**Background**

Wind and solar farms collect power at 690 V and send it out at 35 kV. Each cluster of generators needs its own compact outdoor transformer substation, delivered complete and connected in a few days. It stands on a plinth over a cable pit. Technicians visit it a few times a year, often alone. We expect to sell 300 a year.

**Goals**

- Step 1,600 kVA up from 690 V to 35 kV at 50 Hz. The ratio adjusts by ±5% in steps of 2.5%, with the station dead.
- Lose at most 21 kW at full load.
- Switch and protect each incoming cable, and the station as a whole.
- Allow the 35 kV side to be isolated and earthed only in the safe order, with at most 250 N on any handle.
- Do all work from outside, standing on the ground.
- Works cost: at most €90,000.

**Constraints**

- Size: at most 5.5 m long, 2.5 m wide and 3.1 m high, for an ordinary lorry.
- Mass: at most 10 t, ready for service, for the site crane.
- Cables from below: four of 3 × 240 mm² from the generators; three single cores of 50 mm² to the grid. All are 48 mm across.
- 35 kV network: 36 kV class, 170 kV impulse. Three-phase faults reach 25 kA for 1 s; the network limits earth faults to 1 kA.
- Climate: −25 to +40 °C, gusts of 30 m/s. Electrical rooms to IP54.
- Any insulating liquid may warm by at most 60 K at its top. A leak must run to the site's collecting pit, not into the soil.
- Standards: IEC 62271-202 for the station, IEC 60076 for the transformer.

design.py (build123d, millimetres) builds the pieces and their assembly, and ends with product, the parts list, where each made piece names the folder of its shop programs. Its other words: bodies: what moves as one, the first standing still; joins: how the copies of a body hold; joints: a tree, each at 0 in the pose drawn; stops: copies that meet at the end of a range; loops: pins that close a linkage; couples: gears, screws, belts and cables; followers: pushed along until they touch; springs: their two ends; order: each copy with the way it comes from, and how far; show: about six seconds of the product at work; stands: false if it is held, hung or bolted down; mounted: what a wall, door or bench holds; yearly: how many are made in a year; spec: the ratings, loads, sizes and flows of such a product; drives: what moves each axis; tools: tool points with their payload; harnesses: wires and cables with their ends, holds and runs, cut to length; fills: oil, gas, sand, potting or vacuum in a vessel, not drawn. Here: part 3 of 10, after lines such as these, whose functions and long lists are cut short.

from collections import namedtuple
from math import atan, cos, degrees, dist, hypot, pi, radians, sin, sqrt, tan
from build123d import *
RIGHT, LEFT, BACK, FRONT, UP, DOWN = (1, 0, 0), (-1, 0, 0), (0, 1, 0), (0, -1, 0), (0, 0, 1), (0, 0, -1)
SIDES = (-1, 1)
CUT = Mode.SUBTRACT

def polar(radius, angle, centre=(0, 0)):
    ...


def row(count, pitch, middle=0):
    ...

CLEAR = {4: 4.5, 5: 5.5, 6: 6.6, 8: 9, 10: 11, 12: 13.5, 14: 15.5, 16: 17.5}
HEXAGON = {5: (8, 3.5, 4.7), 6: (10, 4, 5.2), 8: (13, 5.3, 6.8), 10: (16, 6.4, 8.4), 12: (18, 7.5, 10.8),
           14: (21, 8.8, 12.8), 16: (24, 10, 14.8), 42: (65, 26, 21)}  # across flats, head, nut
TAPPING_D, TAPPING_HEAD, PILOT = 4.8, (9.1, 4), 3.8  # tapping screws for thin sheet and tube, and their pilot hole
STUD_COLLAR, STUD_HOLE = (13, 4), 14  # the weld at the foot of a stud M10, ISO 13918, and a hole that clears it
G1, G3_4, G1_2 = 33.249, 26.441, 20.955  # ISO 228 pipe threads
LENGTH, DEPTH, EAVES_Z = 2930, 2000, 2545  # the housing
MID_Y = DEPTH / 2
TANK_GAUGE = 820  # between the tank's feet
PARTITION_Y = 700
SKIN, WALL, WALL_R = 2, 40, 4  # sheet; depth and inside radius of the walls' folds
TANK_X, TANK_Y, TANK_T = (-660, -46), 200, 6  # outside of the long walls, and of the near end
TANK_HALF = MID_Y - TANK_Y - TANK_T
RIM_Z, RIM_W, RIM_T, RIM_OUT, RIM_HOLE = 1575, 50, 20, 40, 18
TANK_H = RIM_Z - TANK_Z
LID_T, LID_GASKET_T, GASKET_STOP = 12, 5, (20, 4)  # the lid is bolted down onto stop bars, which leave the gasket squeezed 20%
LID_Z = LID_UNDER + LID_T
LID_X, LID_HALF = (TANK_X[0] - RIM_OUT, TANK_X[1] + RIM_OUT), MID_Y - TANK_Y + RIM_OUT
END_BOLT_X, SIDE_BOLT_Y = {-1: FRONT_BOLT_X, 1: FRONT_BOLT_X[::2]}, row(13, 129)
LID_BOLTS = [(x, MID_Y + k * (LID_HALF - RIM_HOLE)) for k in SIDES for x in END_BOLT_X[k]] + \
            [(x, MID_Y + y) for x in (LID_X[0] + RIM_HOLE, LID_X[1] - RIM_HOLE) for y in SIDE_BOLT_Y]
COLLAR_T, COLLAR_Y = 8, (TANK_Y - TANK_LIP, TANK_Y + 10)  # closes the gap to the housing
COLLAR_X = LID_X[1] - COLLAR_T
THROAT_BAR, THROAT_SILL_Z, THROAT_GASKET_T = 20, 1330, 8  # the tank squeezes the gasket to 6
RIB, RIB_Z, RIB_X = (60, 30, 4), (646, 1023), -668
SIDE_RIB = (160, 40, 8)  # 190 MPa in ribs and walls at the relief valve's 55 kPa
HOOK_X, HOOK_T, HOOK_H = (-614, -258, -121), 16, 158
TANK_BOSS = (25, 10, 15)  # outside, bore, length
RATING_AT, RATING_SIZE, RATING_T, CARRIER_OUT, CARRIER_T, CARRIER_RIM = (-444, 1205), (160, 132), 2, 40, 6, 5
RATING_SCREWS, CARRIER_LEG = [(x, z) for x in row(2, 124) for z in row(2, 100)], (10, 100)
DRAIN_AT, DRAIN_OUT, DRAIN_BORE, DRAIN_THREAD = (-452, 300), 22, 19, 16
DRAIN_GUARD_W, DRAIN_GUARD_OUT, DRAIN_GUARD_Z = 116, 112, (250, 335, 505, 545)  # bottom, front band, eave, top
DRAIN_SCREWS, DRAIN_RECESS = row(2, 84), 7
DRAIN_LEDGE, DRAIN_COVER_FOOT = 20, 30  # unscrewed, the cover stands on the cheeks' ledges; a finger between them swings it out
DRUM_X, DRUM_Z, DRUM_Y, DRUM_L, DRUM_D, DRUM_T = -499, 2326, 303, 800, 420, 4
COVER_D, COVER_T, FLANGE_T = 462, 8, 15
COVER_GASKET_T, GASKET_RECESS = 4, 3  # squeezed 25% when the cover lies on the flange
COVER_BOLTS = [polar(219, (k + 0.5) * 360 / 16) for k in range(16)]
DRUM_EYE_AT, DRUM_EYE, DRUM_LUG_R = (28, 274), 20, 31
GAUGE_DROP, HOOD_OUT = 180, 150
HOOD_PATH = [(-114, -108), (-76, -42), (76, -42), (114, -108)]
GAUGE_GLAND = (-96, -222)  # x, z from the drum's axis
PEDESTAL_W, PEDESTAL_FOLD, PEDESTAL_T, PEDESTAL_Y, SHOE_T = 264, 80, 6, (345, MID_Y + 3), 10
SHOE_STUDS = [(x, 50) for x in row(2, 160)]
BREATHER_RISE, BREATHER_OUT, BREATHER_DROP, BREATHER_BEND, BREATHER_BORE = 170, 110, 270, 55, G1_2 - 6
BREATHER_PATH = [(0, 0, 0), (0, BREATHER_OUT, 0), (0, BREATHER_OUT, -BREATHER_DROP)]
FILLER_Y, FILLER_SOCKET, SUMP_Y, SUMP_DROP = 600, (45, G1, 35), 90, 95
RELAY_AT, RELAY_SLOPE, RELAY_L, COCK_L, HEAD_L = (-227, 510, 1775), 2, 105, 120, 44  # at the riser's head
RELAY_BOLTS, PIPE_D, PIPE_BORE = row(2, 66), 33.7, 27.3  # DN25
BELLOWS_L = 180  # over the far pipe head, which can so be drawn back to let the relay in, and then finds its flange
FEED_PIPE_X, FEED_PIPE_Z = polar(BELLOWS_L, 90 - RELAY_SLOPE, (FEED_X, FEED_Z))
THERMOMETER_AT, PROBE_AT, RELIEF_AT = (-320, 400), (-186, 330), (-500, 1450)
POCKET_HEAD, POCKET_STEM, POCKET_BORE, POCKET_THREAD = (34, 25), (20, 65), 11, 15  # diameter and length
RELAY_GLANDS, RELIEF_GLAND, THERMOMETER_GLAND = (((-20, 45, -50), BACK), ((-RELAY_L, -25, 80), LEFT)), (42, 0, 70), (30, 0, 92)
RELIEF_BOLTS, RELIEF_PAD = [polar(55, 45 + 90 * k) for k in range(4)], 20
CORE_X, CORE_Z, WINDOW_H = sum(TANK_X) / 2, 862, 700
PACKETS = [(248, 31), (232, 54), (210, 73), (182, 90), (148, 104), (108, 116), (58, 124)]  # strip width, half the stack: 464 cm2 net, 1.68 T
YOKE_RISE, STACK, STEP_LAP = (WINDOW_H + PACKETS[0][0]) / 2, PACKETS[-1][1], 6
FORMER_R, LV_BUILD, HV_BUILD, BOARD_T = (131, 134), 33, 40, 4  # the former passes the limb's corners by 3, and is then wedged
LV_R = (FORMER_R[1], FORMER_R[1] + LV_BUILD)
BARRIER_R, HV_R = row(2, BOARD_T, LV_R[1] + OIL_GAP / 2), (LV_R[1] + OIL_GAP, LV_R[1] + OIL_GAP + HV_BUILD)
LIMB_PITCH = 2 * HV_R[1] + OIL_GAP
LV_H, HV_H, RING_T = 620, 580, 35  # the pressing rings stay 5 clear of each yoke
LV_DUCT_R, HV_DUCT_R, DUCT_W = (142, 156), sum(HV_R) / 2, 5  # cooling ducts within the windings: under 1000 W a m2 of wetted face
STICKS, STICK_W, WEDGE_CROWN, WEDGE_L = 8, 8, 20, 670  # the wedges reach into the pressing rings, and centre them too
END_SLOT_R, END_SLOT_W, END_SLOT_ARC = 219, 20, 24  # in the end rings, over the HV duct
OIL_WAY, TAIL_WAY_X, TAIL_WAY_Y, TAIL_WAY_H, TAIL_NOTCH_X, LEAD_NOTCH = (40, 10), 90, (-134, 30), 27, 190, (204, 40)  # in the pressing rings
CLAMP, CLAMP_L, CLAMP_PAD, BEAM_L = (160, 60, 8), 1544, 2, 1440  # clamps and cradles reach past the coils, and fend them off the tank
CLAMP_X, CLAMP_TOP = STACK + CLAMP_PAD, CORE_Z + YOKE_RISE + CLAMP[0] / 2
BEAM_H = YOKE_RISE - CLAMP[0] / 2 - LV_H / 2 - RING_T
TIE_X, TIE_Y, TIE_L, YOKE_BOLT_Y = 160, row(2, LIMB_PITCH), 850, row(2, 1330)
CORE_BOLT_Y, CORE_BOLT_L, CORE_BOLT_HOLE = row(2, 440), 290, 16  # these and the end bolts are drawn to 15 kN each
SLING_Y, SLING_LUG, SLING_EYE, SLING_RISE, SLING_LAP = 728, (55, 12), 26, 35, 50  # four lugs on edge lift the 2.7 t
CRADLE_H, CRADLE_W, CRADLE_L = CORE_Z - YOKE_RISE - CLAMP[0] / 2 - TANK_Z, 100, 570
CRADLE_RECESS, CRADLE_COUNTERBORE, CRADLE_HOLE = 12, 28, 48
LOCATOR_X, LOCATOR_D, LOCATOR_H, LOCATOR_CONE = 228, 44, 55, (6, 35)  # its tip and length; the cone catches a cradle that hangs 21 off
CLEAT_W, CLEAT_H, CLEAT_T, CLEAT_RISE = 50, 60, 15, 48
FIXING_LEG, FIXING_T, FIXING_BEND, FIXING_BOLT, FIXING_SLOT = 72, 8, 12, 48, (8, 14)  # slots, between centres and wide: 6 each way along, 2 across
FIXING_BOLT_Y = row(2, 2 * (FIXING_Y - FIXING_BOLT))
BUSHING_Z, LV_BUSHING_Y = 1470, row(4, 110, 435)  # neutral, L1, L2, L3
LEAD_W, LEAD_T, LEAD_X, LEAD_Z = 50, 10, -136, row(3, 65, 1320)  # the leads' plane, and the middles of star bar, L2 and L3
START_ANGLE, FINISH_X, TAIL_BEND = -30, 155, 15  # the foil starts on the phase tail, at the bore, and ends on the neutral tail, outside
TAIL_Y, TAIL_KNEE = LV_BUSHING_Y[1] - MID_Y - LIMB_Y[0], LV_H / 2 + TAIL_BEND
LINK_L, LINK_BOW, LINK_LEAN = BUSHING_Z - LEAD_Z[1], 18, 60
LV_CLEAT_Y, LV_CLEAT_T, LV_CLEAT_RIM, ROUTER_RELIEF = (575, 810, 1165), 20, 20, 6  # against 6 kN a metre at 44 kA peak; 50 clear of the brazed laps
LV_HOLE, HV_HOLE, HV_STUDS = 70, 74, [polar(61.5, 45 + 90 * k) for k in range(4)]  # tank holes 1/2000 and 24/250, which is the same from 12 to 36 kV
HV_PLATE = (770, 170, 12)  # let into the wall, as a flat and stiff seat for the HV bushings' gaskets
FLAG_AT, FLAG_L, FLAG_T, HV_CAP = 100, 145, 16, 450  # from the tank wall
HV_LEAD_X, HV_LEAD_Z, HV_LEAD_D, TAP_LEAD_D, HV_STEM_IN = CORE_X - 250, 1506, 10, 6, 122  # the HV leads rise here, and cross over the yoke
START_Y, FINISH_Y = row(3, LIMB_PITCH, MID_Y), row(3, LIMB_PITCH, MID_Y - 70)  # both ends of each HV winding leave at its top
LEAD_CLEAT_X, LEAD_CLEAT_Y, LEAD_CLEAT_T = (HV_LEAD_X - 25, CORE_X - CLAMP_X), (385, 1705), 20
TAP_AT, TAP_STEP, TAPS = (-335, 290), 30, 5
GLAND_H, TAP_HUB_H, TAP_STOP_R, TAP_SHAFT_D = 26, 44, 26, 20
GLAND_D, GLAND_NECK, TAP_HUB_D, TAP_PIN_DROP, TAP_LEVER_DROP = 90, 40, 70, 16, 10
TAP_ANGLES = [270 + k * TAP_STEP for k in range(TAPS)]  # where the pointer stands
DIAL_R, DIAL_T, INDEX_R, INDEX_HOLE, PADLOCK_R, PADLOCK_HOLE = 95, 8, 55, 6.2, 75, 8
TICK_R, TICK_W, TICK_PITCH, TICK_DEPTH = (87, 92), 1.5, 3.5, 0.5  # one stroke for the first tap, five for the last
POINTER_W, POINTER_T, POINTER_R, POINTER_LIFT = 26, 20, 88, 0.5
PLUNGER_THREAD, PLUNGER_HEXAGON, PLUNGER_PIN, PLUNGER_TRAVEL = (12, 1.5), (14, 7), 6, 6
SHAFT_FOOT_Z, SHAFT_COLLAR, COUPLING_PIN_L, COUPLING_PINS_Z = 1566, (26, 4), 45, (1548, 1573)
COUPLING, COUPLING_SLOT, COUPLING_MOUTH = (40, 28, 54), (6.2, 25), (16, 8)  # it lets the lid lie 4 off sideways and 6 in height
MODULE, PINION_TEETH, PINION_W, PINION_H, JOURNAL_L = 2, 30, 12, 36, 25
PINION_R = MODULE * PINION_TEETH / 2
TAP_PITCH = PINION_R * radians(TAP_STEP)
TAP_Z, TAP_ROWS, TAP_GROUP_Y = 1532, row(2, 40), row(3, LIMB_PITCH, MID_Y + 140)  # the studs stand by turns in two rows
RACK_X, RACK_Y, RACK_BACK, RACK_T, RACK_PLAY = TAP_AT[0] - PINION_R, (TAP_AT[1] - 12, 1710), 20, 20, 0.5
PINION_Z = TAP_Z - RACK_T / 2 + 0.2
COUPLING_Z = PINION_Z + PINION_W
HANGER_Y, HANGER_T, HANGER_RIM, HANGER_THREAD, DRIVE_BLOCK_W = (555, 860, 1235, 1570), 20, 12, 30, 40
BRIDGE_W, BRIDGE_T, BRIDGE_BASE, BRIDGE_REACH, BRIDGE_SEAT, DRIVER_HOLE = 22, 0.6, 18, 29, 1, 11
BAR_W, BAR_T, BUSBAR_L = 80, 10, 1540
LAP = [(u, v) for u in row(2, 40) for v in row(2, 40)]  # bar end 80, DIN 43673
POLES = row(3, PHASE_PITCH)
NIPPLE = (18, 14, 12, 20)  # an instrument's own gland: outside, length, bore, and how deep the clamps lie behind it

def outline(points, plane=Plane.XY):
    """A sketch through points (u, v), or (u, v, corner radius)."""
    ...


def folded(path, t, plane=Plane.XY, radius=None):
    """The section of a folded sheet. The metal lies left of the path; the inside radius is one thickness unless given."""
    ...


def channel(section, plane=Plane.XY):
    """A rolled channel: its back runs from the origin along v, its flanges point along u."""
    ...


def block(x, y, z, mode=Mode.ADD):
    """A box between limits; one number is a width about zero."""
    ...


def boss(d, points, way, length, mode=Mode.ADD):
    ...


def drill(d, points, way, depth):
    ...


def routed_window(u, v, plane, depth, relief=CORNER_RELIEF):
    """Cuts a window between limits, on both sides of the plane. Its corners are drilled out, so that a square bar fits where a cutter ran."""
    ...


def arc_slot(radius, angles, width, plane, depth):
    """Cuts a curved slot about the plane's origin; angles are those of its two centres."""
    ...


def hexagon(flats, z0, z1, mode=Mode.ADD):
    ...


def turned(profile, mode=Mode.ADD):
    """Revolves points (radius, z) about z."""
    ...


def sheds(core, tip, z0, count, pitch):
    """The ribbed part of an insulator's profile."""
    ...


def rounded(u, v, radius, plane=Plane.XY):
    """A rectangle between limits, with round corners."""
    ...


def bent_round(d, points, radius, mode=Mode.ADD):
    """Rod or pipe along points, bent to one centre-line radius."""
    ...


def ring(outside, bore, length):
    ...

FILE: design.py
def make_hv_bushing_plate():
    length, high, thick = HV_PLATE
    with BuildPart() as part:
        extrude(rounded(row(2, length), row(2, high), 20, Plane.YZ), thick, LEFT)
        drill(HV_HOLE, [(0, y, 0) for y in POLES], LEFT, thick)
    return part.part


def make_long_rim():
    with BuildPart() as part:
        block((0, RIM_W), 2 * LID_HALF, RIM_T)
        drill(10, [(RIM_HOLE, y, RIM_T / 2) for y in SIDE_BOLT_Y], DOWN, RIM_T)
    return part.part


def end_rim(end):
    with BuildPart() as part:
        block(LID_X[1] - LID_X[0] - 2 * RIM_W, (0, RIM_W), RIM_T)
        drill(10, [(x - CORE_X, RIM_HOLE, RIM_T / 2) for x in END_BOLT_X[end]], DOWN, RIM_T)
    return part.part


def make_end_rim():
    return end_rim(-1)


def make_rear_rim():
    return end_rim(1)


def make_long_gasket_stop():
    wide, thick = GASKET_STOP
    with BuildPart() as part:
        block(wide, 2 * (LID_HALF - RIM_HOLE) + wide, (0, thick))
        drill(CLEAR[10], [(0, y, 0) for y in SIDE_BOLT_Y], UP, thick)
    return part.part


def end_gasket_stop(end):
    wide, thick = GASKET_STOP
    with BuildPart() as part:
        block(LID_X[1] - LID_X[0] - 2 * RIM_W, wide, (0, thick))  # rain runs out at its ends
        drill(CLEAR[10], [(x - CORE_X, 0, 0) for x in END_BOLT_X[end]], UP, thick)
    return part.part


def make_end_gasket_stop():
    return end_gasket_stop(-1)


def make_rear_gasket_stop():
    return end_gasket_stop(1)


def make_tank_collar():
    with BuildPart() as part:
        block((0, COLLAR_T), COLLAR_Y[1] - COLLAR_Y[0], (0, TANK_H))
    return part.part


def make_throat_sill():
    with BuildPart() as part:
        block((0, RIM_OUT), DEPTH - 2 * COLLAR_Y[1], (0, THROAT_BAR))
    return part.part


def make_throat_divider():
    with BuildPart() as part:
        block((0, RIM_OUT), THROAT_BAR, (THROAT_BAR, RIM_Z - THROAT_SILL_Z))
    return part.part


def make_throat_gasket():
    thick, high = THROAT_GASKET_T, RIM_Z + RIM_T - THROAT_SILL_Z
    with BuildPart() as part:
        block((-thick, 0), DEPTH - 2 * COLLAR_Y[0] - 20, (0, high))
        for ends in ((COLLAR_Y[1], PARTITION_Y - THROAT_BAR / 2), (PARTITION_Y + THROAT_BAR / 2, DEPTH - COLLAR_Y[1])):
            block((-thick, 0), [y - MID_Y for y in ends], (THROAT_BAR, high - RIM_T), CUT)
    return part.part


def tank_rib(section, length):
    with BuildPart() as part:  # open toward +y, where the wall is
        extrude(channel(section, Plane((0, -section[1], -section[0] / 2), x_dir=BACK, z_dir=RIGHT)), length / 2, both=True)
    return part.part


def make_end_rib():
    return tank_rib(RIB, COLLAR_X - RIB_X)


def make_side_rib():
    return tank_rib(SIDE_RIB, 2 * TANK_HALF - 20)


def make_lifting_hook():
    with BuildPart() as part:
        extrude(outline([(0, 0), (-84, 0, 12), (-84, -78, 10), (-62, -78, 10), (-62, -42, 16), (-28, -42, 16), (-28, 14 - HOOK_H, 10), (0, -HOOK_H)], Plane.YZ),
                HOOK_T / 2, both=True)
    return part.part


def make_tank_boss():
    return ring(*TANK_BOSS)


def make_carrier_leg():
    with BuildPart() as part:
        block(CARRIER_LEG[0], (-CARRIER_OUT, 0), CARRIER_LEG[1])
    return part.part


def make_plate_carrier():
    with BuildPart() as part:
        extrude(rounded(*[row(2, size + 2 * CARRIER_RIM) for size in RATING_SIZE], 18, Plane.XZ), CARRIER_T, FRONT)
        drill(6, [(x, 0, z) for x, z in RATING_SCREWS], FRONT, CARRIER_T)
    return part.part


def make_rating_plate():
    with BuildPart() as part:
        extrude(rounded(*[row(2, size) for size in RATING_SIZE], 14, Plane.XZ), RATING_T, FRONT)
        drill(CLEAR[6], [(x, 0, z) for x, z in RATING_SCREWS], FRONT, RATING_T)
    return part.part


def make_drain_nipple():
    return ring(G3_4, DRAIN_BORE, DRAIN_OUT + TANK_T)


def drain_roof(drop=0):
    """The top and the eave of the drain guard's slope, (y, z)."""
    return [(0, DRAIN_GUARD_Z[3] - DRAIN_GUARD_Z[0] - drop), (-DRAIN_GUARD_OUT, DRAIN_GUARD_Z[2] - DRAIN_GUARD_Z[0] - drop)]


def drain_screws():
    top, eave = (Vector(0, *p) for p in drain_roof())
    along = (top - eave).normalized()
    out = Vector(0, -along.Z, along.Y)
    return [eave + along * 22 + out * SKIN + Vector(x, 0, 0) for x in DRAIN_SCREWS], out


def make_right_drain_cheek():
    half, high = DRAIN_GUARD_W / 2, DRAIN_GUARD_Z[3] - DRAIN_GUARD_Z[0]
    with BuildPart() as part:
        extrude(folded([(half - DRAIN_LEDGE, 0), (half, 0), (half, high)], SKIN, Plane.XZ), DRAIN_GUARD_OUT, FRONT)
        extrude(outline([*drain_roof(), (-DRAIN_GUARD_OUT, high)], Plane.YZ), half, RIGHT, mode=CUT)
    return part.part


def make_left_drain_cheek():
    return mirror(make_right_drain_cheek(), Plane.YZ)


def drain_cover_top(run):
    """A point under the roof, so far behind its eave, (y, z)."""
    top, eave = (Vector(p) for p in drain_roof())
    return tuple(eave + (top - eave) * (run / DRAIN_GUARD_OUT))[:2]


def make_drain_guard_roof():
    top, eave = drain_roof()
    with BuildPart() as part:
        extrude(folded([(eave[0], eave[1] - 16), eave, top], SKIN, Plane.YZ), DRAIN_GUARD_W / 2 + 1, both=True)
        extrude(rounded((-8, 8), (eave[1] - 30, eave[1] - 5), 5, Plane.XZ.offset(DRAIN_GUARD_OUT)), SKIN, FRONT, mode=CUT)
        drill(CLEAR[5], drain_screws()[0], -drain_screws()[1], SKIN)
    return part.part


def make_drain_cover():
    knee, front, band = drain_cover_top(DRAIN_RECESS), -DRAIN_GUARD_OUT, DRAIN_GUARD_Z[1] - DRAIN_GUARD_Z[0]
    path = [drain_cover_top(31), knee, (knee[0], band + DRAIN_RECESS), (front, band), (front, 2 * SKIN), (front + DRAIN_COVER_FOOT, 2 * SKIN)]
    with BuildPart() as part:  # the whole front comes off, so that a hose goes on the valve
        extrude(folded(path, SKIN, Plane.YZ), DRAIN_GUARD_W / 2 - 3, both=True)
        drill(PILOT, drain_screws()[0], -drain_screws()[1], 2 * SKIN)
    return part.part


def ball_valve_body(length, flats, bore):
    """Along x, with the stem up."""
    boss(bore + 14, [(14 - length / 2, 0, 0)], RIGHT, length - 28)
    boss(16, [(0, 0, 0)], UP, bore + 12)
    for side in SIDES:
        extrude(outline([polar(flats / sqrt(3), 60 * k) for k in range(6)], Plane.YZ.offset(side * length / 2)), 15, (-side, 0, 0))


def ball_valve_bore(length, bore):
    drill(bore, [(-length / 2, 0, 0)], RIGHT, length)
    Sphere(0.7 * bore + 0.15, mode=CUT)
    drill(9.2, [(0, 0, 0)], UP, 60)


def ball_valve_ball(bore, port):
    Sphere(0.7 * bore)
    boss(9, [(0, 0, 0)], UP, bore + 22)
    drill(bore, [tuple(Vector(port) * -bore)], port, 2 * bore)


def make_drain_valve():
    with BuildPart() as part:
        ball_valve_body(62, 32, 20)
        ball_valve_bore(62, 20)
        for side in SIDES:
            drill(G3_4, [(side * 31, 0, 0)], (-side, 0, 0), 14)
    return part.part


def make_drain_valve_handle():
    with BuildPart() as part:  # drawn shut
        ball_valve_ball(20, BACK)
        extrude(rounded((-7, 7), (-26, 26), 6, Plane.XY.offset(32.3)), 10, UP)
    return part.part


def pipe_plug(d, flats):
    with BuildPart() as part:
        hexagon(flats, 0, 9)
        boss(d, [(0, 0, 0)], DOWN, 12)
    return part.part


def make_drain_plug():
    return pipe_plug(G3_4, 32)


def make_filler_plug():
    return pipe_plug(G1, 41)


def make_locating_pin():
    tip, cone = LOCATOR_CONE
    with BuildPart() as part:  # on the tank's floor, for a hole in a cradle
        turned([(0, 0), (LOCATOR_D / 2, 0), (LOCATOR_D / 2, LOCATOR_H - cone), (tip / 2, LOCATOR_H), (0, LOCATOR_H)])
    return part.part


# ================================================================ pieces: lid and conservator
def shoe_studs():
    return [(DRUM_X + u, y + k * v) for y, k in zip(PEDESTAL_Y, (1, -1)) for u, v in SHOE_STUDS]


def make_lid():
    with BuildPart() as part:
        extrude(rounded(row(2, LID_X[1] - LID_X[0]), row(2, 2 * LID_HALF), 4), LID_T, DOWN)
        for d, spots in ((CLEAR[10], LID_BOLTS), (40.4, [TAP_AT]), (PIPE_BORE, [RELAY_AT[:2]]), (20.4, [THERMOMETER_AT, PROBE_AT]), (50, [RELIEF_AT])):
            drill(d, [(x - CORE_X, y - MID_Y, 0) for x, y in spots], DOWN, LID_T)
    return part.part


def make_lid_gasket():
    with BuildPart() as part:
        for inset, mode in ((RIM_HOLE + 12, Mode.ADD), (RIM_W - 2, CUT)):
            extrude(rounded(row(2, LID_X[1] - LID_X[0] - 2 * inset), row(2, 2 * (LID_HALF - inset)), RIM_W + 4 - inset), LID_GASKET_T, UP, mode=mode)
    return part.part


def make_lid_lug():
    with BuildPart() as part:
        extrude(outline([(-45, 0), (45, 0), (32, 85, 30), (-32, 85, 30)], Plane.YZ), 6, both=True)
        drill(30, [(-6, 0, 50)], RIGHT, 12)
    return part.part


def make_pedestal_shoe():
    with BuildPart() as part:
        block(PEDESTAL_W + 10, (-5, PEDESTAL_FOLD + 5), (0, SHOE_T))
        drill(STUD_HOLE, [(x, y, 0) for x, y in SHOE_STUDS], UP, SHOE_T)
    return part.part


def make_pedestal():
    half, axis = PEDESTAL_W / 2, DRUM_Z - LID_Z - SHOE_T
    with BuildPart() as part:
        extrude(folded([(-half, PEDESTAL_FOLD), (-half, 0), (half, 0), (half, PEDESTAL_FOLD)], PEDESTAL_T, radius=8),
                axis - sqrt((DRUM_D / 2) ** 2 - (half - 16) ** 2), UP)
        drill(DRUM_D, [(0, 0, axis)], BACK, PEDESTAL_T)
        drill(20, [(GAUGE_GLAND[0], 0, axis + GAUGE_GLAND[1])], BACK, PEDESTAL_T)
        drill(12, [(98, 0, axis - 305)], BACK, PEDESTAL_T)
    return part.part


def drum_ports():
    """Feed, filler and draw-off: diameter, place on the axis, way out."""
    return [(PIPE_D + 0.3, (FEED_PIPE_X - DRUM_X, RELAY_AT[1] - DRUM_Y, 0), DOWN), (FILLER_SOCKET[0] + 0.2, (0, FILLER_Y, 0), UP),
            (G3_4 + 0.2, (0, SUMP_Y, 0), sump_way())]


def make_conservator_shell():
    with BuildPart() as part:
        boss(DRUM_D, [(0, 0, 0)], BACK, DRUM_L)
        drill(DRUM_D - 2 * DRUM_T, [(0, 0, 0)], BACK, DRUM_L)
        for d, point, way in drum_ports():
            drill(d, [point], way, DRUM_D)
    return part.part


def sump_way():
    return tuple(Vector(-DRUM_D / 2 - 30, 0, -SUMP_DROP).normalized())


def cover_disc(thick, hole):
    boss(COVER_D, [(0, 0, 0)], BACK, thick)
    drill(hole, [(x, 0, z) for x, z in COVER_BOLTS], BACK, thick)


def make_conservator_flange():
    with BuildPart() as part:
        cover_disc(FLANGE_T, 10)
        drill(DRUM_D - 24, [(0, 0, 0)], BACK, FLANGE_T)
        drill(DRUM_D, [(0, 0, 0)], BACK, GASKET_RECESS)
    return part.part


def make_conservator_gasket():
    with BuildPart() as part:
        boss(DRUM_D - 1, [(0, 0, 0)], BACK, COVER_GASKET_T)
        drill(DRUM_D - 18, [(0, 0, 0)], BACK, COVER_GASKET_T)
    return part.part


def make_conservator_cover():
    with BuildPart() as part:
        cover_disc(COVER_T, CLEAR[10])
        drill(G1, [(0, 0, -GAUGE_DROP)], BACK, COVER_T)
    return part.part


def make_conservator_end():
    with BuildPart() as part:
        boss(DRUM_D + 10, [(0, 0, 0)], BACK, TANK_T)
        drill(G1_2 + 0.2, [(0, 0, BREATHER_RISE)], BACK, TANK_T)
    return part.part


def make_gauge_hood():
    with BuildPart() as part:
        extrude(folded(HOOD_PATH, 4, Plane.XZ), HOOD_OUT, FRONT)
    return part.part


def make_oil_gauge():
    with BuildPart() as part:
        turned([(0, -30), (8, -30), (8, -12), (G1 / 2, -12), (G1 / 2, 0), (25, 0), (25, 14), (60, 14), (60, 24), (55, 24), (55, 72, 3), (45, 72),
                (45, 56), (11, 56), (11, 62), (0, 62)])
        block(4, (0, 38), (56, 59))  # pointer
        boss(8, [(*polar(36, 45 + 90 * k), 56) for k in range(4)], UP, 3)
    return part.part


def make_conservator_lug():
    (x, z), r = DRUM_EYE_AT, DRUM_LUG_R
    with BuildPart() as part:
        extrude(outline([(-85, 185), (x + r, 185), (x + r, z), polar(r, 145, (x, z))], Plane.XZ), 10, BACK)
        boss(2 * r, [(x, 0, z)], BACK, 10)
        drill(DRUM_EYE, [(x, 0, z)], BACK, 10)
        drill(DRUM_D, [(0, 0, 0)], BACK, 10)
    return part.part


def make_conservator_ear():
    with BuildPart() as part:
        extrude(rounded((DRUM_D / 2 - 10, DRUM_D / 2 + 30), (-24, 24), 5, Plane.XZ), 10, BACK)
        drill(DRUM_D, [(0, 0, 0)], BACK, 10)
        drill(10, [(DRUM_D / 2 + 15, 0, 0)], BACK, 10)
    return part.part


def make_filler_socket():
    return ring(*FILLER_SOCKET)


def make_breather_pipe():
    with BuildPart() as part:
        bent_round(G1_2, BREATHER_PATH, BREATHER_BEND)
        bent_round(BREATHER_BORE, BREATHER_PATH, BREATHER_BEND, CUT)
    return part.part


def make_breather():
    with BuildPart() as part:
        turned([(G1_2 / 2, 14), (18, 14), (18, -10), (55, -10), (55, -25), (48, -25), (48, -205), (55, -205), (55, -220), (35, -220), (35, -260, 8),
                (7.5, -260), (7.5, 0), (G1_2 / 2, 0)])
    return part.part


def make_riser_foot():
    with BuildPart() as part:
        block(46, 46, (0, 60))
        drill(round(PIPE_BORE), [(0, 0, 0)], UP, 60)
        drill(PIPE_D + 0.3, [(0, 0, 60)], DOWN, 15)
    return part.part


def relay_pipe(length):
    """Upright under a pipe head, whose middle is the origin; its end is cut to the relay's slope."""
    with BuildPart() as part:
        boss(PIPE_D, [(0, 0, 0)], DOWN, length)
        drill(PIPE_BORE, [(0, 0, 0)], DOWN, length)
        split(bisect_by=Plane(Rot(0, RELAY_SLOPE, 0) * Pos(0, 0, -HEAD_L / 2)), keep=Keep.BOTTOM)
    return part.part


def make_riser_pipe():
    return relay_pipe(RELAY_AT[2] - LID_Z - 45)


def make_feed_pipe():
    return relay_pipe(round(DRUM_Z - DRUM_D / 2 + 25 - FEED_PIPE_Z))  # stands up inside, clear of the sludge


def make_feed_bellows():
    bore, pipe, fold, end = PIPE_BORE / 2, PIPE_D / 2, 21, 30
    with BuildPart() as part:
        turned([(bore, 0), (pipe, 0), (pipe, end), (fold, end), (fold, BELLOWS_L - end), (pipe, BELLOWS_L - end), (pipe, BELLOWS_L), (bore, BELLOWS_L)])
    return part.part


def make_pipe_head():
    with BuildPart() as part:
        extrude(rounded(row(2, 90), row(2, HEAD_L), 12, Plane.YZ), HEAD_L / 2, both=True)
        drill(25, [(-HEAD_L / 2, 0, 0)], RIGHT, HEAD_L / 2 + 14)
        drill(24, [(0, 0, -HEAD_L / 2)], UP, HEAD_L / 2)
        drill(CLEAR[8], [(HEAD_L / 2, y, 0) for y in RELAY_BOLTS], LEFT, HEAD_L)
    return part.part


def nipple(point, way):
    """The gland of an instrument's terminal box."""
    outside, out, bore, deep = NIPPLE
    boss(outside, [point], way, out)
    drill(bore, [Vector(point) - Vector(way) * deep], way, deep + out)


def make_gas_relay():
    with BuildPart() as part:  # oil enters at the origin and leaves toward -x
        extrude(outline([(0, -96, 8), (0, 56), (8, 62), (8, 102, 10), (-RELAY_L, 102, 10), (-RELAY_L, -24, 6), (-66, -34), (-66, -96, 8)], Plane.XZ),
                45, both=True)
        boss(64, [(-40, 0, 102)], UP, 56)
        boss(22, [(-54, 0, 158)], UP, 14)  # bleed cock
        boss(30, [(-38, -45, 62)], FRONT, 6)  # sight glass
        for point, way in RELAY_GLANDS:
            nipple(point, way)
        drill(25, [(0, 0, 0)], LEFT, RELAY_L)
        for x, way in ((0, LEFT), (-RELAY_L, RIGHT)):
            drill(8, [(x, y, 0) for y in RELAY_BOLTS], way, 18)
    return part.part


def make_relay_valve():
    with BuildPart() as part:
        ball_valve_body(COCK_L, 36, 25)
        for side, hole in ((1, CLEAR[8]), (-1, 8)):
            extrude(rounded(row(2, HEAD_L), row(2, 90), 12, Plane.YZ.offset(side * COCK_L / 2)), 12, (-side, 0, 0))
            drill(hole, [(side * COCK_L / 2, 0, z) for z in RELAY_BOLTS], (-side, 0, 0), 12)
        ball_valve_bore(COCK_L, 25)
    return part.part


def make_relay_valve_lever():
    with BuildPart() as part:  # drawn open
        ball_valve_ball(25, RIGHT)
        boss(18, [(0, 0, 37.3)], UP, 20)
        extrude(rounded((-10, 80), (-10, 10), 8, Plane.XY.offset(54)), 7, UP)
    return part.part


def make_thermometer_pocket():
    (head, top), (stem, reach), bore = POCKET_HEAD, POCKET_STEM, POCKET_BORE / 2
    with BuildPart() as part:
        turned([(0, -reach), (stem / 2, -reach), (stem / 2, 0), (head / 2, 0), (head / 2, top), (G1_2 / 2, top), (G1_2 / 2, top - POCKET_THREAD),
                (9.6, top - POCKET_THREAD), (9.6, 5), (bore, 5), (bore, 8 - reach), (0, 4.7 - reach)])
    return part.part


def sensor_stem():
    turned([(0, -80), (5, -80), (5, -14), (G1_2 / 2, -14), (G1_2 / 2, 0), (0, 0)])
    hexagon(27, 0, 10)


def make_thermometer():
    with BuildPart() as part:
        sensor_stem()
        boss(16, [(0, 0, 0)], UP, 70)
        boss(60, [(0, 16, 92)], FRONT, 32)
        drill(50, [(0, -16, 92)], BACK, 3)
        drill(NIPPLE[2], [THERMOMETER_GLAND], LEFT, NIPPLE[3])
    return part.part


def make_oil_probe():
    with BuildPart() as part:
        sensor_stem()
        extrude(rounded((-20, 20), (-20, 20), 6, Plane.XY.offset(10)), 20, UP)
    return part.part


def make_relief_pad():
    with BuildPart() as part:
        boss(140, [(0, 0, 0)], UP, RELIEF_PAD)
        drill(50, [(0, 0, 0)], UP, RELIEF_PAD)
        drill(10, [(x, y, 0) for x, y in RELIEF_BOLTS], UP, RELIEF_PAD)
    return part.part


def make_relief_valve():
    with BuildPart() as part:
        turned([(25, 0), (70, 0), (70, 10), (36, 10), (36, 45), (44, 45), (44, 110, 15), (8, 110), (8, 125), (0, 125), (0, 40), (25, 40)])
        drill(CLEAR[10], [(x, y, 0) for x, y in RELIEF_BOLTS], UP, 10)
        nipple(RELIEF_GLAND, RIGHT)
    return part.part


# ================================================================ pieces: core and coils
def core_strips(shape):
    """Stacks the packets along x; shape gives the outline (y, z) of a strip from its half width and the shift of its mitres."""
    done = 0
    for k, (wide, stack) in enumerate(PACKETS):  # the laps step from sheet to sheet, and are drawn from packet to packet
        for side in SIDES:
            extrude(outline(shape(wide / 2, k % 2 * STEP_LAP), Plane.YZ.offset(side * done)), stack - done, (side, 0, 0))
        done = stack


def make_outer_limb():
    with BuildPart() as part:
        core_strips(lambda h, lap: [(-h, h - YOKE_RISE - lap), (h, -h - YOKE_RISE - lap), (h, YOKE_RISE + lap + h), (-h, YOKE_RISE + lap - h)])
    return part.part


def make_middle_limb():
    with BuildPart() as part:
        core_strips(lambda h, lap: [(side * y, side * (YOKE_RISE + lap - abs(y))) for side in SIDES for y in (h, 0, -h)])
    return part.part


def make_yoke():
    with BuildPart() as part:
        core_strips(lambda h, lap: [(lap - LIMB_PITCH - h, -h), (LIMB_PITCH - lap + h, -h), (LIMB_PITCH - lap - h, h), (h + lap, h), (0, -lap),
                                    (-h - lap, h), (lap - LIMB_PITCH + h, h)])
        drill(CORE_BOLT_HOLE, [(-STACK, y, 0) for y in CORE_BOLT_Y], RIGHT, 2 * STACK)
    return part.part


def make_core_bolt():
    flats, head, _ = HEXAGON[12]
    with BuildPart() as part:  # sleeve and washer insulate it from the yoke and from the clamp under its head
        boss(30, [(0, 0, 0)], UP, 4)
        hexagon(flats, 4, 4 + head)
        boss(CORE_BOLT_HOLE - 1, [(0, 0, 0)], DOWN, 2 * CLAMP_X + CLAMP[2])
        boss(12, [(0, 0, 0)], DOWN, CORE_BOLT_L)
    return part.part


def make_coil_former():
    return ring(2 * FORMER_R[1], 2 * FORMER_R[0], LV_H)


def wedge_section():
    """Between a limb's outermost packet and the former, (x, y)."""
    edge, crown = PACKETS[-1][0] / 2, WEDGE_CROWN / 2
    return [(0, edge), (0, -edge), *[(round(sqrt(FORMER_R[0] ** 2 - y ** 2) - STACK, 2), y) for y in (-edge, -crown, crown, edge)]]


def make_coil_wedge():
    with BuildPart() as part:
        extrude(outline(wedge_section()), WEDGE_L / 2, both=True)
    return part.part


def make_coil_barrier():
    return ring(2 * BARRIER_R[1], 2 * BARRIER_R[0], LV_H)


def make_interphase_board():
    with BuildPart() as part:  # it stands between the pressing beams
        block(2 * TIE_X - 20, BOARD_T, LV_H + 2 * RING_T)
    return part.part


def cooling_duct(radius, sectors, height):
    """Oil channels from end to end of a winding; the sticks that are wound in between them are drawn with the winding"""
    arc = 360 / STICKS - degrees((STICK_W + DUCT_W) / radius)
    for k in sectors:
        arc_slot(radius, row(2, arc, k * 360 / STICKS), DUCT_W, Plane.XY, height)


def make_lv_winding():
    with BuildPart() as part:  # 5, 9 and 9 turns; in the two sectors of the tails all 23 lie close, over the one and under the other
        turned([(LV_R[0], 0), (LV_R[1], 0), (LV_R[1], LV_H), (LV_R[0], LV_H)])
        for radius in LV_DUCT_R:
            cooling_duct(radius, range(1, STICKS - 1), LV_H)
        with Locations(Rot(0, 0, START_ANGLE)):
            block((0, LV_R[0] + LEAD_T), LEAD_W, (0, LV_H), CUT)
        block((FINISH_X, LV_R[1]), LEAD_W, (0, LV_H), CUT)
    return part.part


def make_hv_winding():
    with BuildPart() as part:
        turned([(HV_R[0], 0), (HV_R[1], 0), (HV_R[1], HV_H), (HV_R[0], HV_H)])
        cooling_duct(HV_DUCT_R, range(STICKS), HV_H)
    return part.part


def make_hv_end_ring():
    high = (LV_H - HV_H) / 2
    with BuildPart() as part:
        turned([(HV_R[0] + 0.5, 0), (HV_R[1], 0), (HV_R[1], high), (HV_R[0] + 0.5, high)])
        for k in range(STICKS):
            arc_slot(END_SLOT_R, row(2, END_SLOT_ARC, k * 360 / STICKS), END_SLOT_W, Plane.XY, high)
    return part.part


def duct_mat(inside, outside):
    with BuildPart() as part:
        turned([(outside - 0.5, 0), (outside, 0), (outside, LV_H), (outside - 0.5, LV_H)])
        with PolarLocations(inside, STICKS, start_angle=180 / STICKS):
            Box(outside - inside - 0.25, STICK_W, LV_H, align=(Align.MIN, Align.CENTER, Align.MIN))
    return part.part


def make_inner_duct_mat():
    return duct_mat(LV_R[1], BARRIER_R[0])


def make_outer_duct_mat():
    return duct_mat(BARRIER_R[1], HV_R[0])


def make_pressing_ring():
    beyond = HV_R[1] + 30
    with BuildPart() as part:
        turned([(FORMER_R[0] + 0.2, 0), (HV_R[1], 0), (HV_R[1], RING_T), (FORMER_R[0] + 0.2, RING_T)])
        with PolarLocations(0, STICKS):  # oil ways to the ducts
            block((0, beyond), OIL_WAY[0], (0, OIL_WAY[1]), CUT)
        extrude(rounded((TAIL_WAY_X, beyond), TAIL_WAY_Y, 8), TAIL_WAY_H, UP, mode=CUT)  # way out for the LV tails
        extrude(rounded((TAIL_NOTCH_X, beyond), TAIL_WAY_Y, 9), RING_T, UP, mode=CUT)
        extrude(rounded((-beyond, -LEAD_NOTCH[0]), row(2, LEAD_NOTCH[1]), 9), RING_T, UP, mode=CUT)  # and for the HV winding's inner end
    return part.part


def yoke_clamp(tapped, *plain):
    """Its upper flange faces the coils; the other has tapped and plain holes at these y."""
    high, _, t = CLAMP
    x = TIE_X - CLAMP_X
    with BuildPart() as part:
        extrude(channel(CLAMP, Plane((0, 0, -high / 2), x_dir=RIGHT, z_dir=FRONT)), CLAMP_L / 2, both=True)
        drill(CLEAR[16], [(0, y, 0) for y in YOKE_BOLT_Y], RIGHT, t)
        drill(CORE_BOLT_HOLE, [(0, y, 0) for y in CORE_BOLT_Y], RIGHT, t)
        drill(CLEAR[16], [(x, y, high / 2) for y in TIE_Y], DOWN, high)
        drill(10, [(x, y, -high / 2) for y in tapped], UP, t)
        for d, places in plain:
            drill(d, [(x, y, -high / 2) for y in places], UP, t)
    return part.part


def make_yoke_clamp():
    return yoke_clamp(row(2, TANK_GAUGE))

def make_upper_yoke_clamp():
    return yoke_clamp(FIXING_BOLT_Y, (CLEAR[8], [MID_Y - y for y in LV_CLEAT_Y]), (CLEAR[10], [y - MID_Y for y in HANGER_Y]))  # drilled for either side


def make_sling_lug():
    wide, thick = SLING_LUG
    with BuildPart() as part:  # lapped on the back of an upper clamp
        block((-thick, 0), wide, (-SLING_LAP, SLING_RISE))
        boss(wide, [(0, 0, SLING_RISE)], LEFT, thick)
        drill(SLING_EYE, [(0, 0, SLING_RISE)], LEFT, thick)
    return part.part


def make_clamp_pad():
    with BuildPart() as part:
        block((0, CLAMP_PAD), 2 * LIMB_PITCH + 200, CLAMP[0])
        drill(CORE_BOLT_HOLE, [(0, y, 0) for y in CORE_BOLT_Y], RIGHT, CLAMP_PAD)
    return part.part


def make_pressing_beam():
    with BuildPart() as part:
        block((0, CLAMP[1]), BEAM_L, (0, BEAM_H))
        drill(CLEAR[16], [(TIE_X - CLAMP_X, y, 0) for y in TIE_Y], UP, BEAM_H)
    return part.part


def make_core_cradle():
    axis = CRADLE_H + CLAMP[0] / 2
    with BuildPart() as part:
        block(CRADLE_L, CRADLE_W, (0, CRADLE_H))
        for wide, stack in PACKETS[:4]:
            block(2 * stack + 2, CRADLE_W, (axis - wide / 2, axis), CUT)
        drill(CLEAR[10], [(x, 0, 0) for x in row(2, 2 * TIE_X)], UP, CRADLE_H)
        drill(CRADLE_COUNTERBORE, [(x, 0, 0) for x in row(2, 2 * TIE_X)], UP, CRADLE_RECESS)
        drill(CRADLE_HOLE, [(x, 0, 0) for x in row(2, 2 * LOCATOR_X)], UP, CRADLE_H)
    return part.part


def make_fixing_plate():
    with BuildPart() as part:  # steadies the top of the core; its slots leave all the weight on the tank's floor
        extrude(folded([(0, FIXING_LEG), (0, 0), (FIXING_LEG, 0)], FIXING_T, Plane.YZ, FIXING_BEND), CLAMP_X + CLAMP[1], both=True)
        for side in SIDES:
            block(row(2, 2 * SLING_LUG[1], side * (CLAMP_X - SLING_LUG[1] / 2)), (FIXING_T + FIXING_BEND + 1, FIXING_LEG), (0, FIXING_T), CUT)
            for plane in (Plane.XY.shift_origin((side * TIE_X, FIXING_BOLT, 0)), Plane.XZ.shift_origin((side * TIE_X, 0, CLEAT_RISE))):
                with BuildSketch(plane):
                    SlotCenterToCenter(*FIXING_SLOT, rotation=90)
                extrude(amount=FIXING_T, both=True, mode=CUT)
    return part.part


def make_lead_cleat():
    with BuildPart() as part:  # holds the HV and tap leads off the clamp and the tank, and carries the tap switch
        block([x - CORE_X for x in LEAD_CLEAT_X], [y - MID_Y for y in LEAD_CLEAT_Y], (0, LEAD_CLEAT_T))
        drill(CLEAR[10], [(-TIE_X, y - MID_Y, 0) for y in HANGER_Y], UP, LEAD_CLEAT_T)
        for d, places in ((CLEAR[HV_LEAD_D], START_Y + FINISH_Y), (TAP_LEAD_D + 1, [y for y, _ in tap_studs()])):
            drill(d, [(HV_LEAD_X - CORE_X, y - MID_Y, 0) for y in places], UP, LEAD_CLEAT_T)
    return part.part


def make_lv_cleat():
    (high, wide, t), x = CLAMP, LEAD_X - CORE_X
    web, tip, end = CLAMP_X + t, CLAMP_X + wide + 8, x + 2 * LEAD_T + LV_CLEAT_RIM
    foot, top = (z - CLAMP_TOP + side * (LEAD_W / 2 + LV_CLEAT_RIM) for z, side in zip(LEAD_Z[::2], SIDES))
    under = t - high + 0.5
    with BuildPart() as part:  # its root fills the upper clamp's channel; z from that clamp's top
        extrude(outline([(web, under, 6), (tip, under, 6), (tip, foot), (end, foot, 6), (end, top, 6), (tip, top), (tip, -t, 6), (web, -t, 6)], Plane.XZ),
                LV_CLEAT_T / 2, both=True)
        for face, z in zip((x + LEAD_T, x, x), LEAD_Z):
            routed_window(row(2, LEAD_T + 0.6, face + LEAD_T / 2), row(2, LEAD_W + 0.6, z - CLAMP_TOP), Plane.XZ, LV_CLEAT_T, ROUTER_RELIEF)
        drill(8, [(TIE_X, 0, -t)], DOWN, 24)
    return part.part


def make_tank_cleat():
    half = CLEAT_H / 2
    with BuildPart() as part:  # its top is bevelled, so that nothing catches on the way down
        extrude(outline([(0, -half), (CLEAT_T, -half), (CLEAT_T, half - CLEAT_T / 2), (0, half + CLEAT_T / 2)], Plane.YZ), CLEAT_W / 2, both=True)
        drill(10, [(0, 0, 0)], BACK, CLEAT_T)
    return part.part


def phase_tail(top):
    """From the foil's start up, out under the pressing beam, and up again behind the leads."""
    bar, face, radial = LV_R[0] + LEAD_T, LEAD_X - CORE_X, Plane.XZ.rotated((0, 0, START_ANGLE))
    first, last = bar + TAIL_BEND + 4, face - LEAD_T - TAIL_BEND - 4
    with BuildPart() as part:
        extrude(folded([(bar, -LV_H / 2), (bar, TAIL_KNEE), (first, TAIL_KNEE)], LEAD_T, radial, TAIL_BEND), LEAD_W / 2, both=True)
        crank = [polar(LEAD_W / 2, START_ANGLE - side * 90, polar(first, START_ANGLE)) for side in SIDES] + [(last, y) for y in row(2, LEAD_W, TAIL_Y)]
        extrude(outline(crank, Plane.XY.offset(TAIL_KNEE)), LEAD_T, UP)
        extrude(folded([(last, TAIL_KNEE), (face, TAIL_KNEE), (face, top + LEAD_W / 2 - CORE_Z)], LEAD_T, Plane.XZ.offset(-TAIL_Y), TAIL_BEND),
                LEAD_W / 2, both=True)
    return part.part


def make_phase_tail():
    return phase_tail(LEAD_Z[1])


def make_long_phase_tail():
    return phase_tail(LEAD_Z[2])


def make_neutral_tail():
    bar, face = FINISH_X + LEAD_T, LEAD_X + LEAD_T - CORE_X
    with BuildPart() as part:
        extrude(folded([(bar, -LV_H / 2), (bar, TAIL_KNEE), (face, TAIL_KNEE), (face, LEAD_Z[0] + LEAD_W / 2 - CORE_Z)], LEAD_T, Plane.XZ, TAIL_BEND),
                LEAD_W / 2, both=True)
    return part.part


def lv_lead(first, last):
    """A bar between the middles of its first and last laps."""
    with BuildPart() as part:
        block((0, LEAD_T), (first - MID_Y - LEAD_W / 2, last - MID_Y + LEAD_W / 2), LEAD_W)
    return part.part


def make_star_bar():
    return lv_lead(LV_BUSHING_Y[0], MID_Y + LIMB_PITCH)


def make_lead_l2():
    return lv_lead(LV_BUSHING_Y[2], MID_Y + TAIL_Y)


def make_lead_l3():
    return lv_lead(LV_BUSHING_Y[3] + round(LINK_L * sin(radians(LINK_LEAN))) - 10, MID_Y + LIMB_PITCH + TAIL_Y)


def flexible_link(length, offset):
    """Hangs from a bushing's stem, the origin; its bow takes up misfit, heat and shocks."""
    pad = LEAD_W / 2
    with BuildPart() as part:
        extrude(folded([(0, pad), (0, -pad - 10), (LINK_BOW, -length / 2), (offset, pad + 10 - length), (offset, -pad - length)], LEAD_T, Plane.XZ, 20),
                pad, both=True)
        drill(CLEAR[16], [(0, 0, 0)], RIGHT, LEAD_T)
    return part.part


def make_long_flexible_link():
    return flexible_link(BUSHING_Z - LEAD_Z[0], 0)


def make_flexible_link():
    return flexible_link(LINK_L, 0)


def make_offset_flexible_link():
    return flexible_link(LINK_L, LEAD_T)


def make_lv_bushing():
    with BuildPart() as part:  # bushing 1/2000, EN 50386; z = 0 is the tank wall's outer face
        turned([(21.1, -20), (34, -20), (34, 0), (50, 0), (50, 24, 5), (42, 30), (50, 36, 5), (50, 60, 8), (21.1, 60)])
    return part.part


def make_lv_bushing_stem():
    inside = LEAD_X + LEAD_T - TANK_X[1]
    with BuildPart() as part:
        boss(42, [(0, 0, inside)], UP, FLAG_AT + 50 - inside)
        hexagon(65, 60, 81)
        drill(16, [(0, 0, inside)], UP, 28)
    return part.part


def make_lv_bushing_foot():
    with BuildPart() as part:
        turned([(34.5, 0), (50, 0), (50, 35, 8), (21.5, 35), (21.5, 15), (34.5, 15)])
    return part.part


def make_terminal_flag():
    with BuildPart() as part:  # DIN 43675, for a bar end 80
        block(56, 56, (0, 60))
        block(FLAG_T, BAR_W, (60, FLAG_L))
        drill(42, [(0, 0, 0)], UP, 52)
        drill(CLEAR[12], [(-FLAG_T / 2, v, FLAG_L - BAR_W / 2 + u) for u, v in LAP], RIGHT, FLAG_T)
    return part.part


def make_hv_bushing():
    with BuildPart() as part:  # bushing 36/250, EN 50180, with its clamping ring
        turned([(6.1, -95), (26, -95), (35, -40), (35, 0), (74, 0), (74, 14), (42, 14), *sheds(42, 70, 70, 9, 42), (30, HV_CAP - 30), (6.1, HV_CAP - 30)])
        drill(12, [(x, y, 0) for x, y in HV_STUDS], UP, 14)
        drill(STUD_HOLE, [(x, y, 0) for x, y in HV_STUDS], UP, STUD_COLLAR[1] + 1)
    return part.part


def make_hv_bushing_stem():
    with BuildPart() as part:
        turned([(0, -HV_STEM_IN), (6, -HV_STEM_IN), (6, -105), (14, -105), (14, -95), (6, -95), (6, HV_CAP - 30), (25, HV_CAP - 30),
                (25, HV_CAP, 8), (6, HV_CAP), (6, HV_CAP + 30), (0, HV_CAP + 30)])
    return part.part


# ================================================================ pieces: tap switch
def make_tap_gland():
    with BuildPart() as part:
        turned([(TAP_SHAFT_D / 2, -LID_T), (GLAND_NECK / 2, -LID_T), (GLAND_NECK / 2, 0), (GLAND_D / 2, 0), (GLAND_D / 2, GLAND_H - 2), (GLAND_D / 2 - 2, GLAND_H),
                (TAP_SHAFT_D / 2, GLAND_H)])
        drill(6, [(*polar(TAP_STOP_R, 240), GLAND_H)], DOWN, 10)
    return part.part


def dial_ticks():
    """Both ends of each stroke."""
    return [[tuple(Vector(r, v).rotate(Axis.Z, angle))[:2] for r in TICK_R] for k, angle in enumerate(TAP_ANGLES) for v in row(k + 1, TICK_PITCH)]


def make_tap_dial():
    first = Plane.XZ.rotated((0, 0, TAP_ANGLES[0] - TAP_STEP / 2))
    with BuildPart() as part:  # for each tap a hole for the plunger, one for the padlock, and its strokes
        revolve(outline([(GLAND_D / 2, -DIAL_T), (DIAL_R, -DIAL_T), (DIAL_R, 0), (GLAND_D / 2, 0)], first), Axis.Z, TAPS * TAP_STEP)
        for d, radius in ((INDEX_HOLE, INDEX_R), (PADLOCK_HOLE, PADLOCK_R)):
            drill(d, [(*polar(radius, angle), 0) for angle in TAP_ANGLES], DOWN, DIAL_T)
        with BuildSketch():
            for inner, outer in dial_ticks():
                SlotCenterPoint((Vector(inner) + Vector(outer)) / 2, outer, TICK_W)
        extrude(amount=-TICK_DEPTH, mode=CUT)
    return part.part


def make_tap_pointer():
    half, shoulder = POINTER_W / 2, POINTER_R - 14
    with BuildPart() as part:  # along x; the operator's padlock goes through it and the dial
        extrude(outline([(0, -half), (shoulder, -half), (POINTER_R, 0, 2), (shoulder, half), (0, half)]), POINTER_T, UP)
        for d, x in ((TAP_HUB_D, 0), (PLUNGER_THREAD[0], INDEX_R), (PADLOCK_HOLE, PADLOCK_R)):
            drill(d, [(x, 0, 0)], UP, POINTER_T)
    return part.part


def make_tap_plunger():
    flats, high = PLUNGER_HEXAGON
    with BuildPart() as part:
        hexagon(flats, 0, high)
        boss(PLUNGER_THREAD[0], [(0, 0, 0)], DOWN, POINTER_T)
        drill(PLUNGER_PIN + 0.06, [(0, 0, high)], DOWN, high + POINTER_T)
    return part.part


def make_tap_lock_pin():
    r, tip, knob = PLUNGER_PIN / 2, -POINTER_T - PLUNGER_TRAVEL, PLUNGER_HEXAGON[1] + 0.3
    with BuildPart() as part:
        turned([(0, tip), (r - 0.5, tip), (r, tip + 0.5), (r, knob), (8, knob), (8, knob + 9), (12.5, knob + 14), (12.5, knob + 24, 6), (0, knob + 24)])
    return part.part


def make_dowel(length):
    with BuildPart() as part:
        boss(6, [(0, 0, 0)], UP, length)
    return part.part


def make_tap_shaft():
    r, seal, top = TAP_SHAFT_D / 2 - 0.025, LID_Z - SHAFT_FOOT_Z, LID_Z + GLAND_H + TAP_HUB_H - SHAFT_FOOT_Z
    with BuildPart() as part:
        turned([(0, 0), (r - 1, 0), (r, 1), (r, seal - 1.7), (r - 2, seal - 1.7), (r - 2, seal + 1.7), (r, seal + 1.7), (r, top - 1), (r - 1, top), (0, top)])
        boss(SHAFT_COLLAR[0], [(0, 0, seal - LID_T - 0.2)], DOWN, SHAFT_COLLAR[1])
        drill(6, [(0, -r, z) for z in (COUPLING_PINS_Z[1] - SHAFT_FOOT_Z, top - TAP_PIN_DROP)], BACK, TAP_SHAFT_D)
    return part.part


def coupling_slot():
    """Its section, (x, z), with a mouth that finds the shaft's pin as the lid comes down."""
    (wide, deep), (mouth, lead), top = COUPLING_SLOT, COUPLING_MOUTH, COUPLING[2]
    flank = [(wide / 2, top - deep, 3), (wide / 2, top - lead), (mouth / 2, top), (mouth / 2, top + lead)]
    return flank + [(-x, *rest) for x, *rest in flank[::-1]]


def make_tap_coupling():
    outside, bore, high = COUPLING
    with BuildPart() as part:  # it slides one way with its own pin in the pinion, and the other way on the shaft's pin
        turned([(bore / 2, 0), (outside / 2, 0), (outside / 2, high), (bore / 2, high)])
        extrude(outline(coupling_slot(), Plane.XZ), outside / 2, both=True, mode=CUT)
        drill(6, [(-outside / 2, 0, COUPLING_PINS_Z[0] - COUPLING_Z)], RIGHT, outside)
    return part.part


def make_o_ring():
    with BuildPart() as part:
        Torus(9.25, 1.25)
    return part.part


def make_spring_pin():
    with BuildPart() as part:
        boss(6, [(0, -18, 0)], BACK, 36)
        drill(3.6, [(0, -18, 0)], BACK, 36)
    return part.part


def make_tap_pinion():
    base = PINION_R * cos(radians(20))
    involute = lambda r: degrees(sqrt((r / base) ** 2 - 1) - atan(sqrt((r / base) ** 2 - 1)))
    half = lambda r: 90 / PINION_TEETH - 0.15 + involute(PINION_R) - involute(max(r, base))
    radii = [PINION_R - 1.25 * MODULE, base, PINION_R - 1, PINION_R, PINION_R + 1, PINION_R + MODULE]
    with BuildPart() as part:
        with BuildSketch():
            with BuildLine():
                for k in range(PINION_TEETH):
                    middle = k * 360 / PINION_TEETH
                    rise, fall = ([polar(r, middle + side * half(r)) for r in radii] for side in SIDES)
                    for flank in (rise, fall):
                        Line(*flank[:2])
                        Spline(*flank[1:])
                    Line(rise[-1], fall[-1])
                    Line(fall[0], polar(radii[0], middle + 360 / PINION_TEETH - half(base)))
            make_face()
        extrude(amount=PINION_W)
        boss(TAP_SHAFT_D - 0.1, [(0, 0, -JOURNAL_L)], UP, JOURNAL_L + PINION_H)
        drill(COUPLING_SLOT[0], [(-TAP_SHAFT_D / 2, 0, COUPLING_PINS_Z[0] - PINION_Z)], RIGHT, TAP_SHAFT_D)
    return part.part


def rack_gaps():
    pitch, slope = pi * MODULE, tan(radians(20))
    flanks = ((1.25 * MODULE, -1), (1.25 * MODULE, 1), (-1.25 * MODULE, 1), (-1.25 * MODULE, -1))
    return [[(x, k * pitch + side * (pitch / 4 + x * slope)) for x, side in flanks] for k in range(-2, 14)]


def make_tap_rack():
    places = [y - TAP_AT[1] for y in bridge_places()]
    with BuildPart() as part:  # the origin is where its pitch line meets the pinion
        block((-RACK_BACK, MODULE), [y - TAP_AT[1] for y in RACK_Y], RACK_T)
        for gap in rack_gaps():
            extrude(outline(gap), RACK_T / 2, both=True, mode=CUT)
        for y in places:  # a seat that keeps each bridge square
            block((-RACK_BACK, BRIDGE_SEAT - RACK_BACK), row(2, BRIDGE_W + 0.4, y), RACK_T, CUT)
        drill(5, [(-RACK_BACK, y, 0) for y in places], RIGHT, RACK_BACK + MODULE)
    return part.part


def bridge_places():
    """On the first tap."""
    return [y + (TAPS - 1) / 2 * TAP_PITCH for y in TAP_GROUP_Y]


def tap_studs():
    """(y, z); one row takes the taps under the break in a winding, the other those over it."""
    return [(y, TAP_Z + TAP_ROWS[k % 2]) for middle in TAP_GROUP_Y for k, y in enumerate(row(TAPS + 1, -TAP_PITCH, middle))]
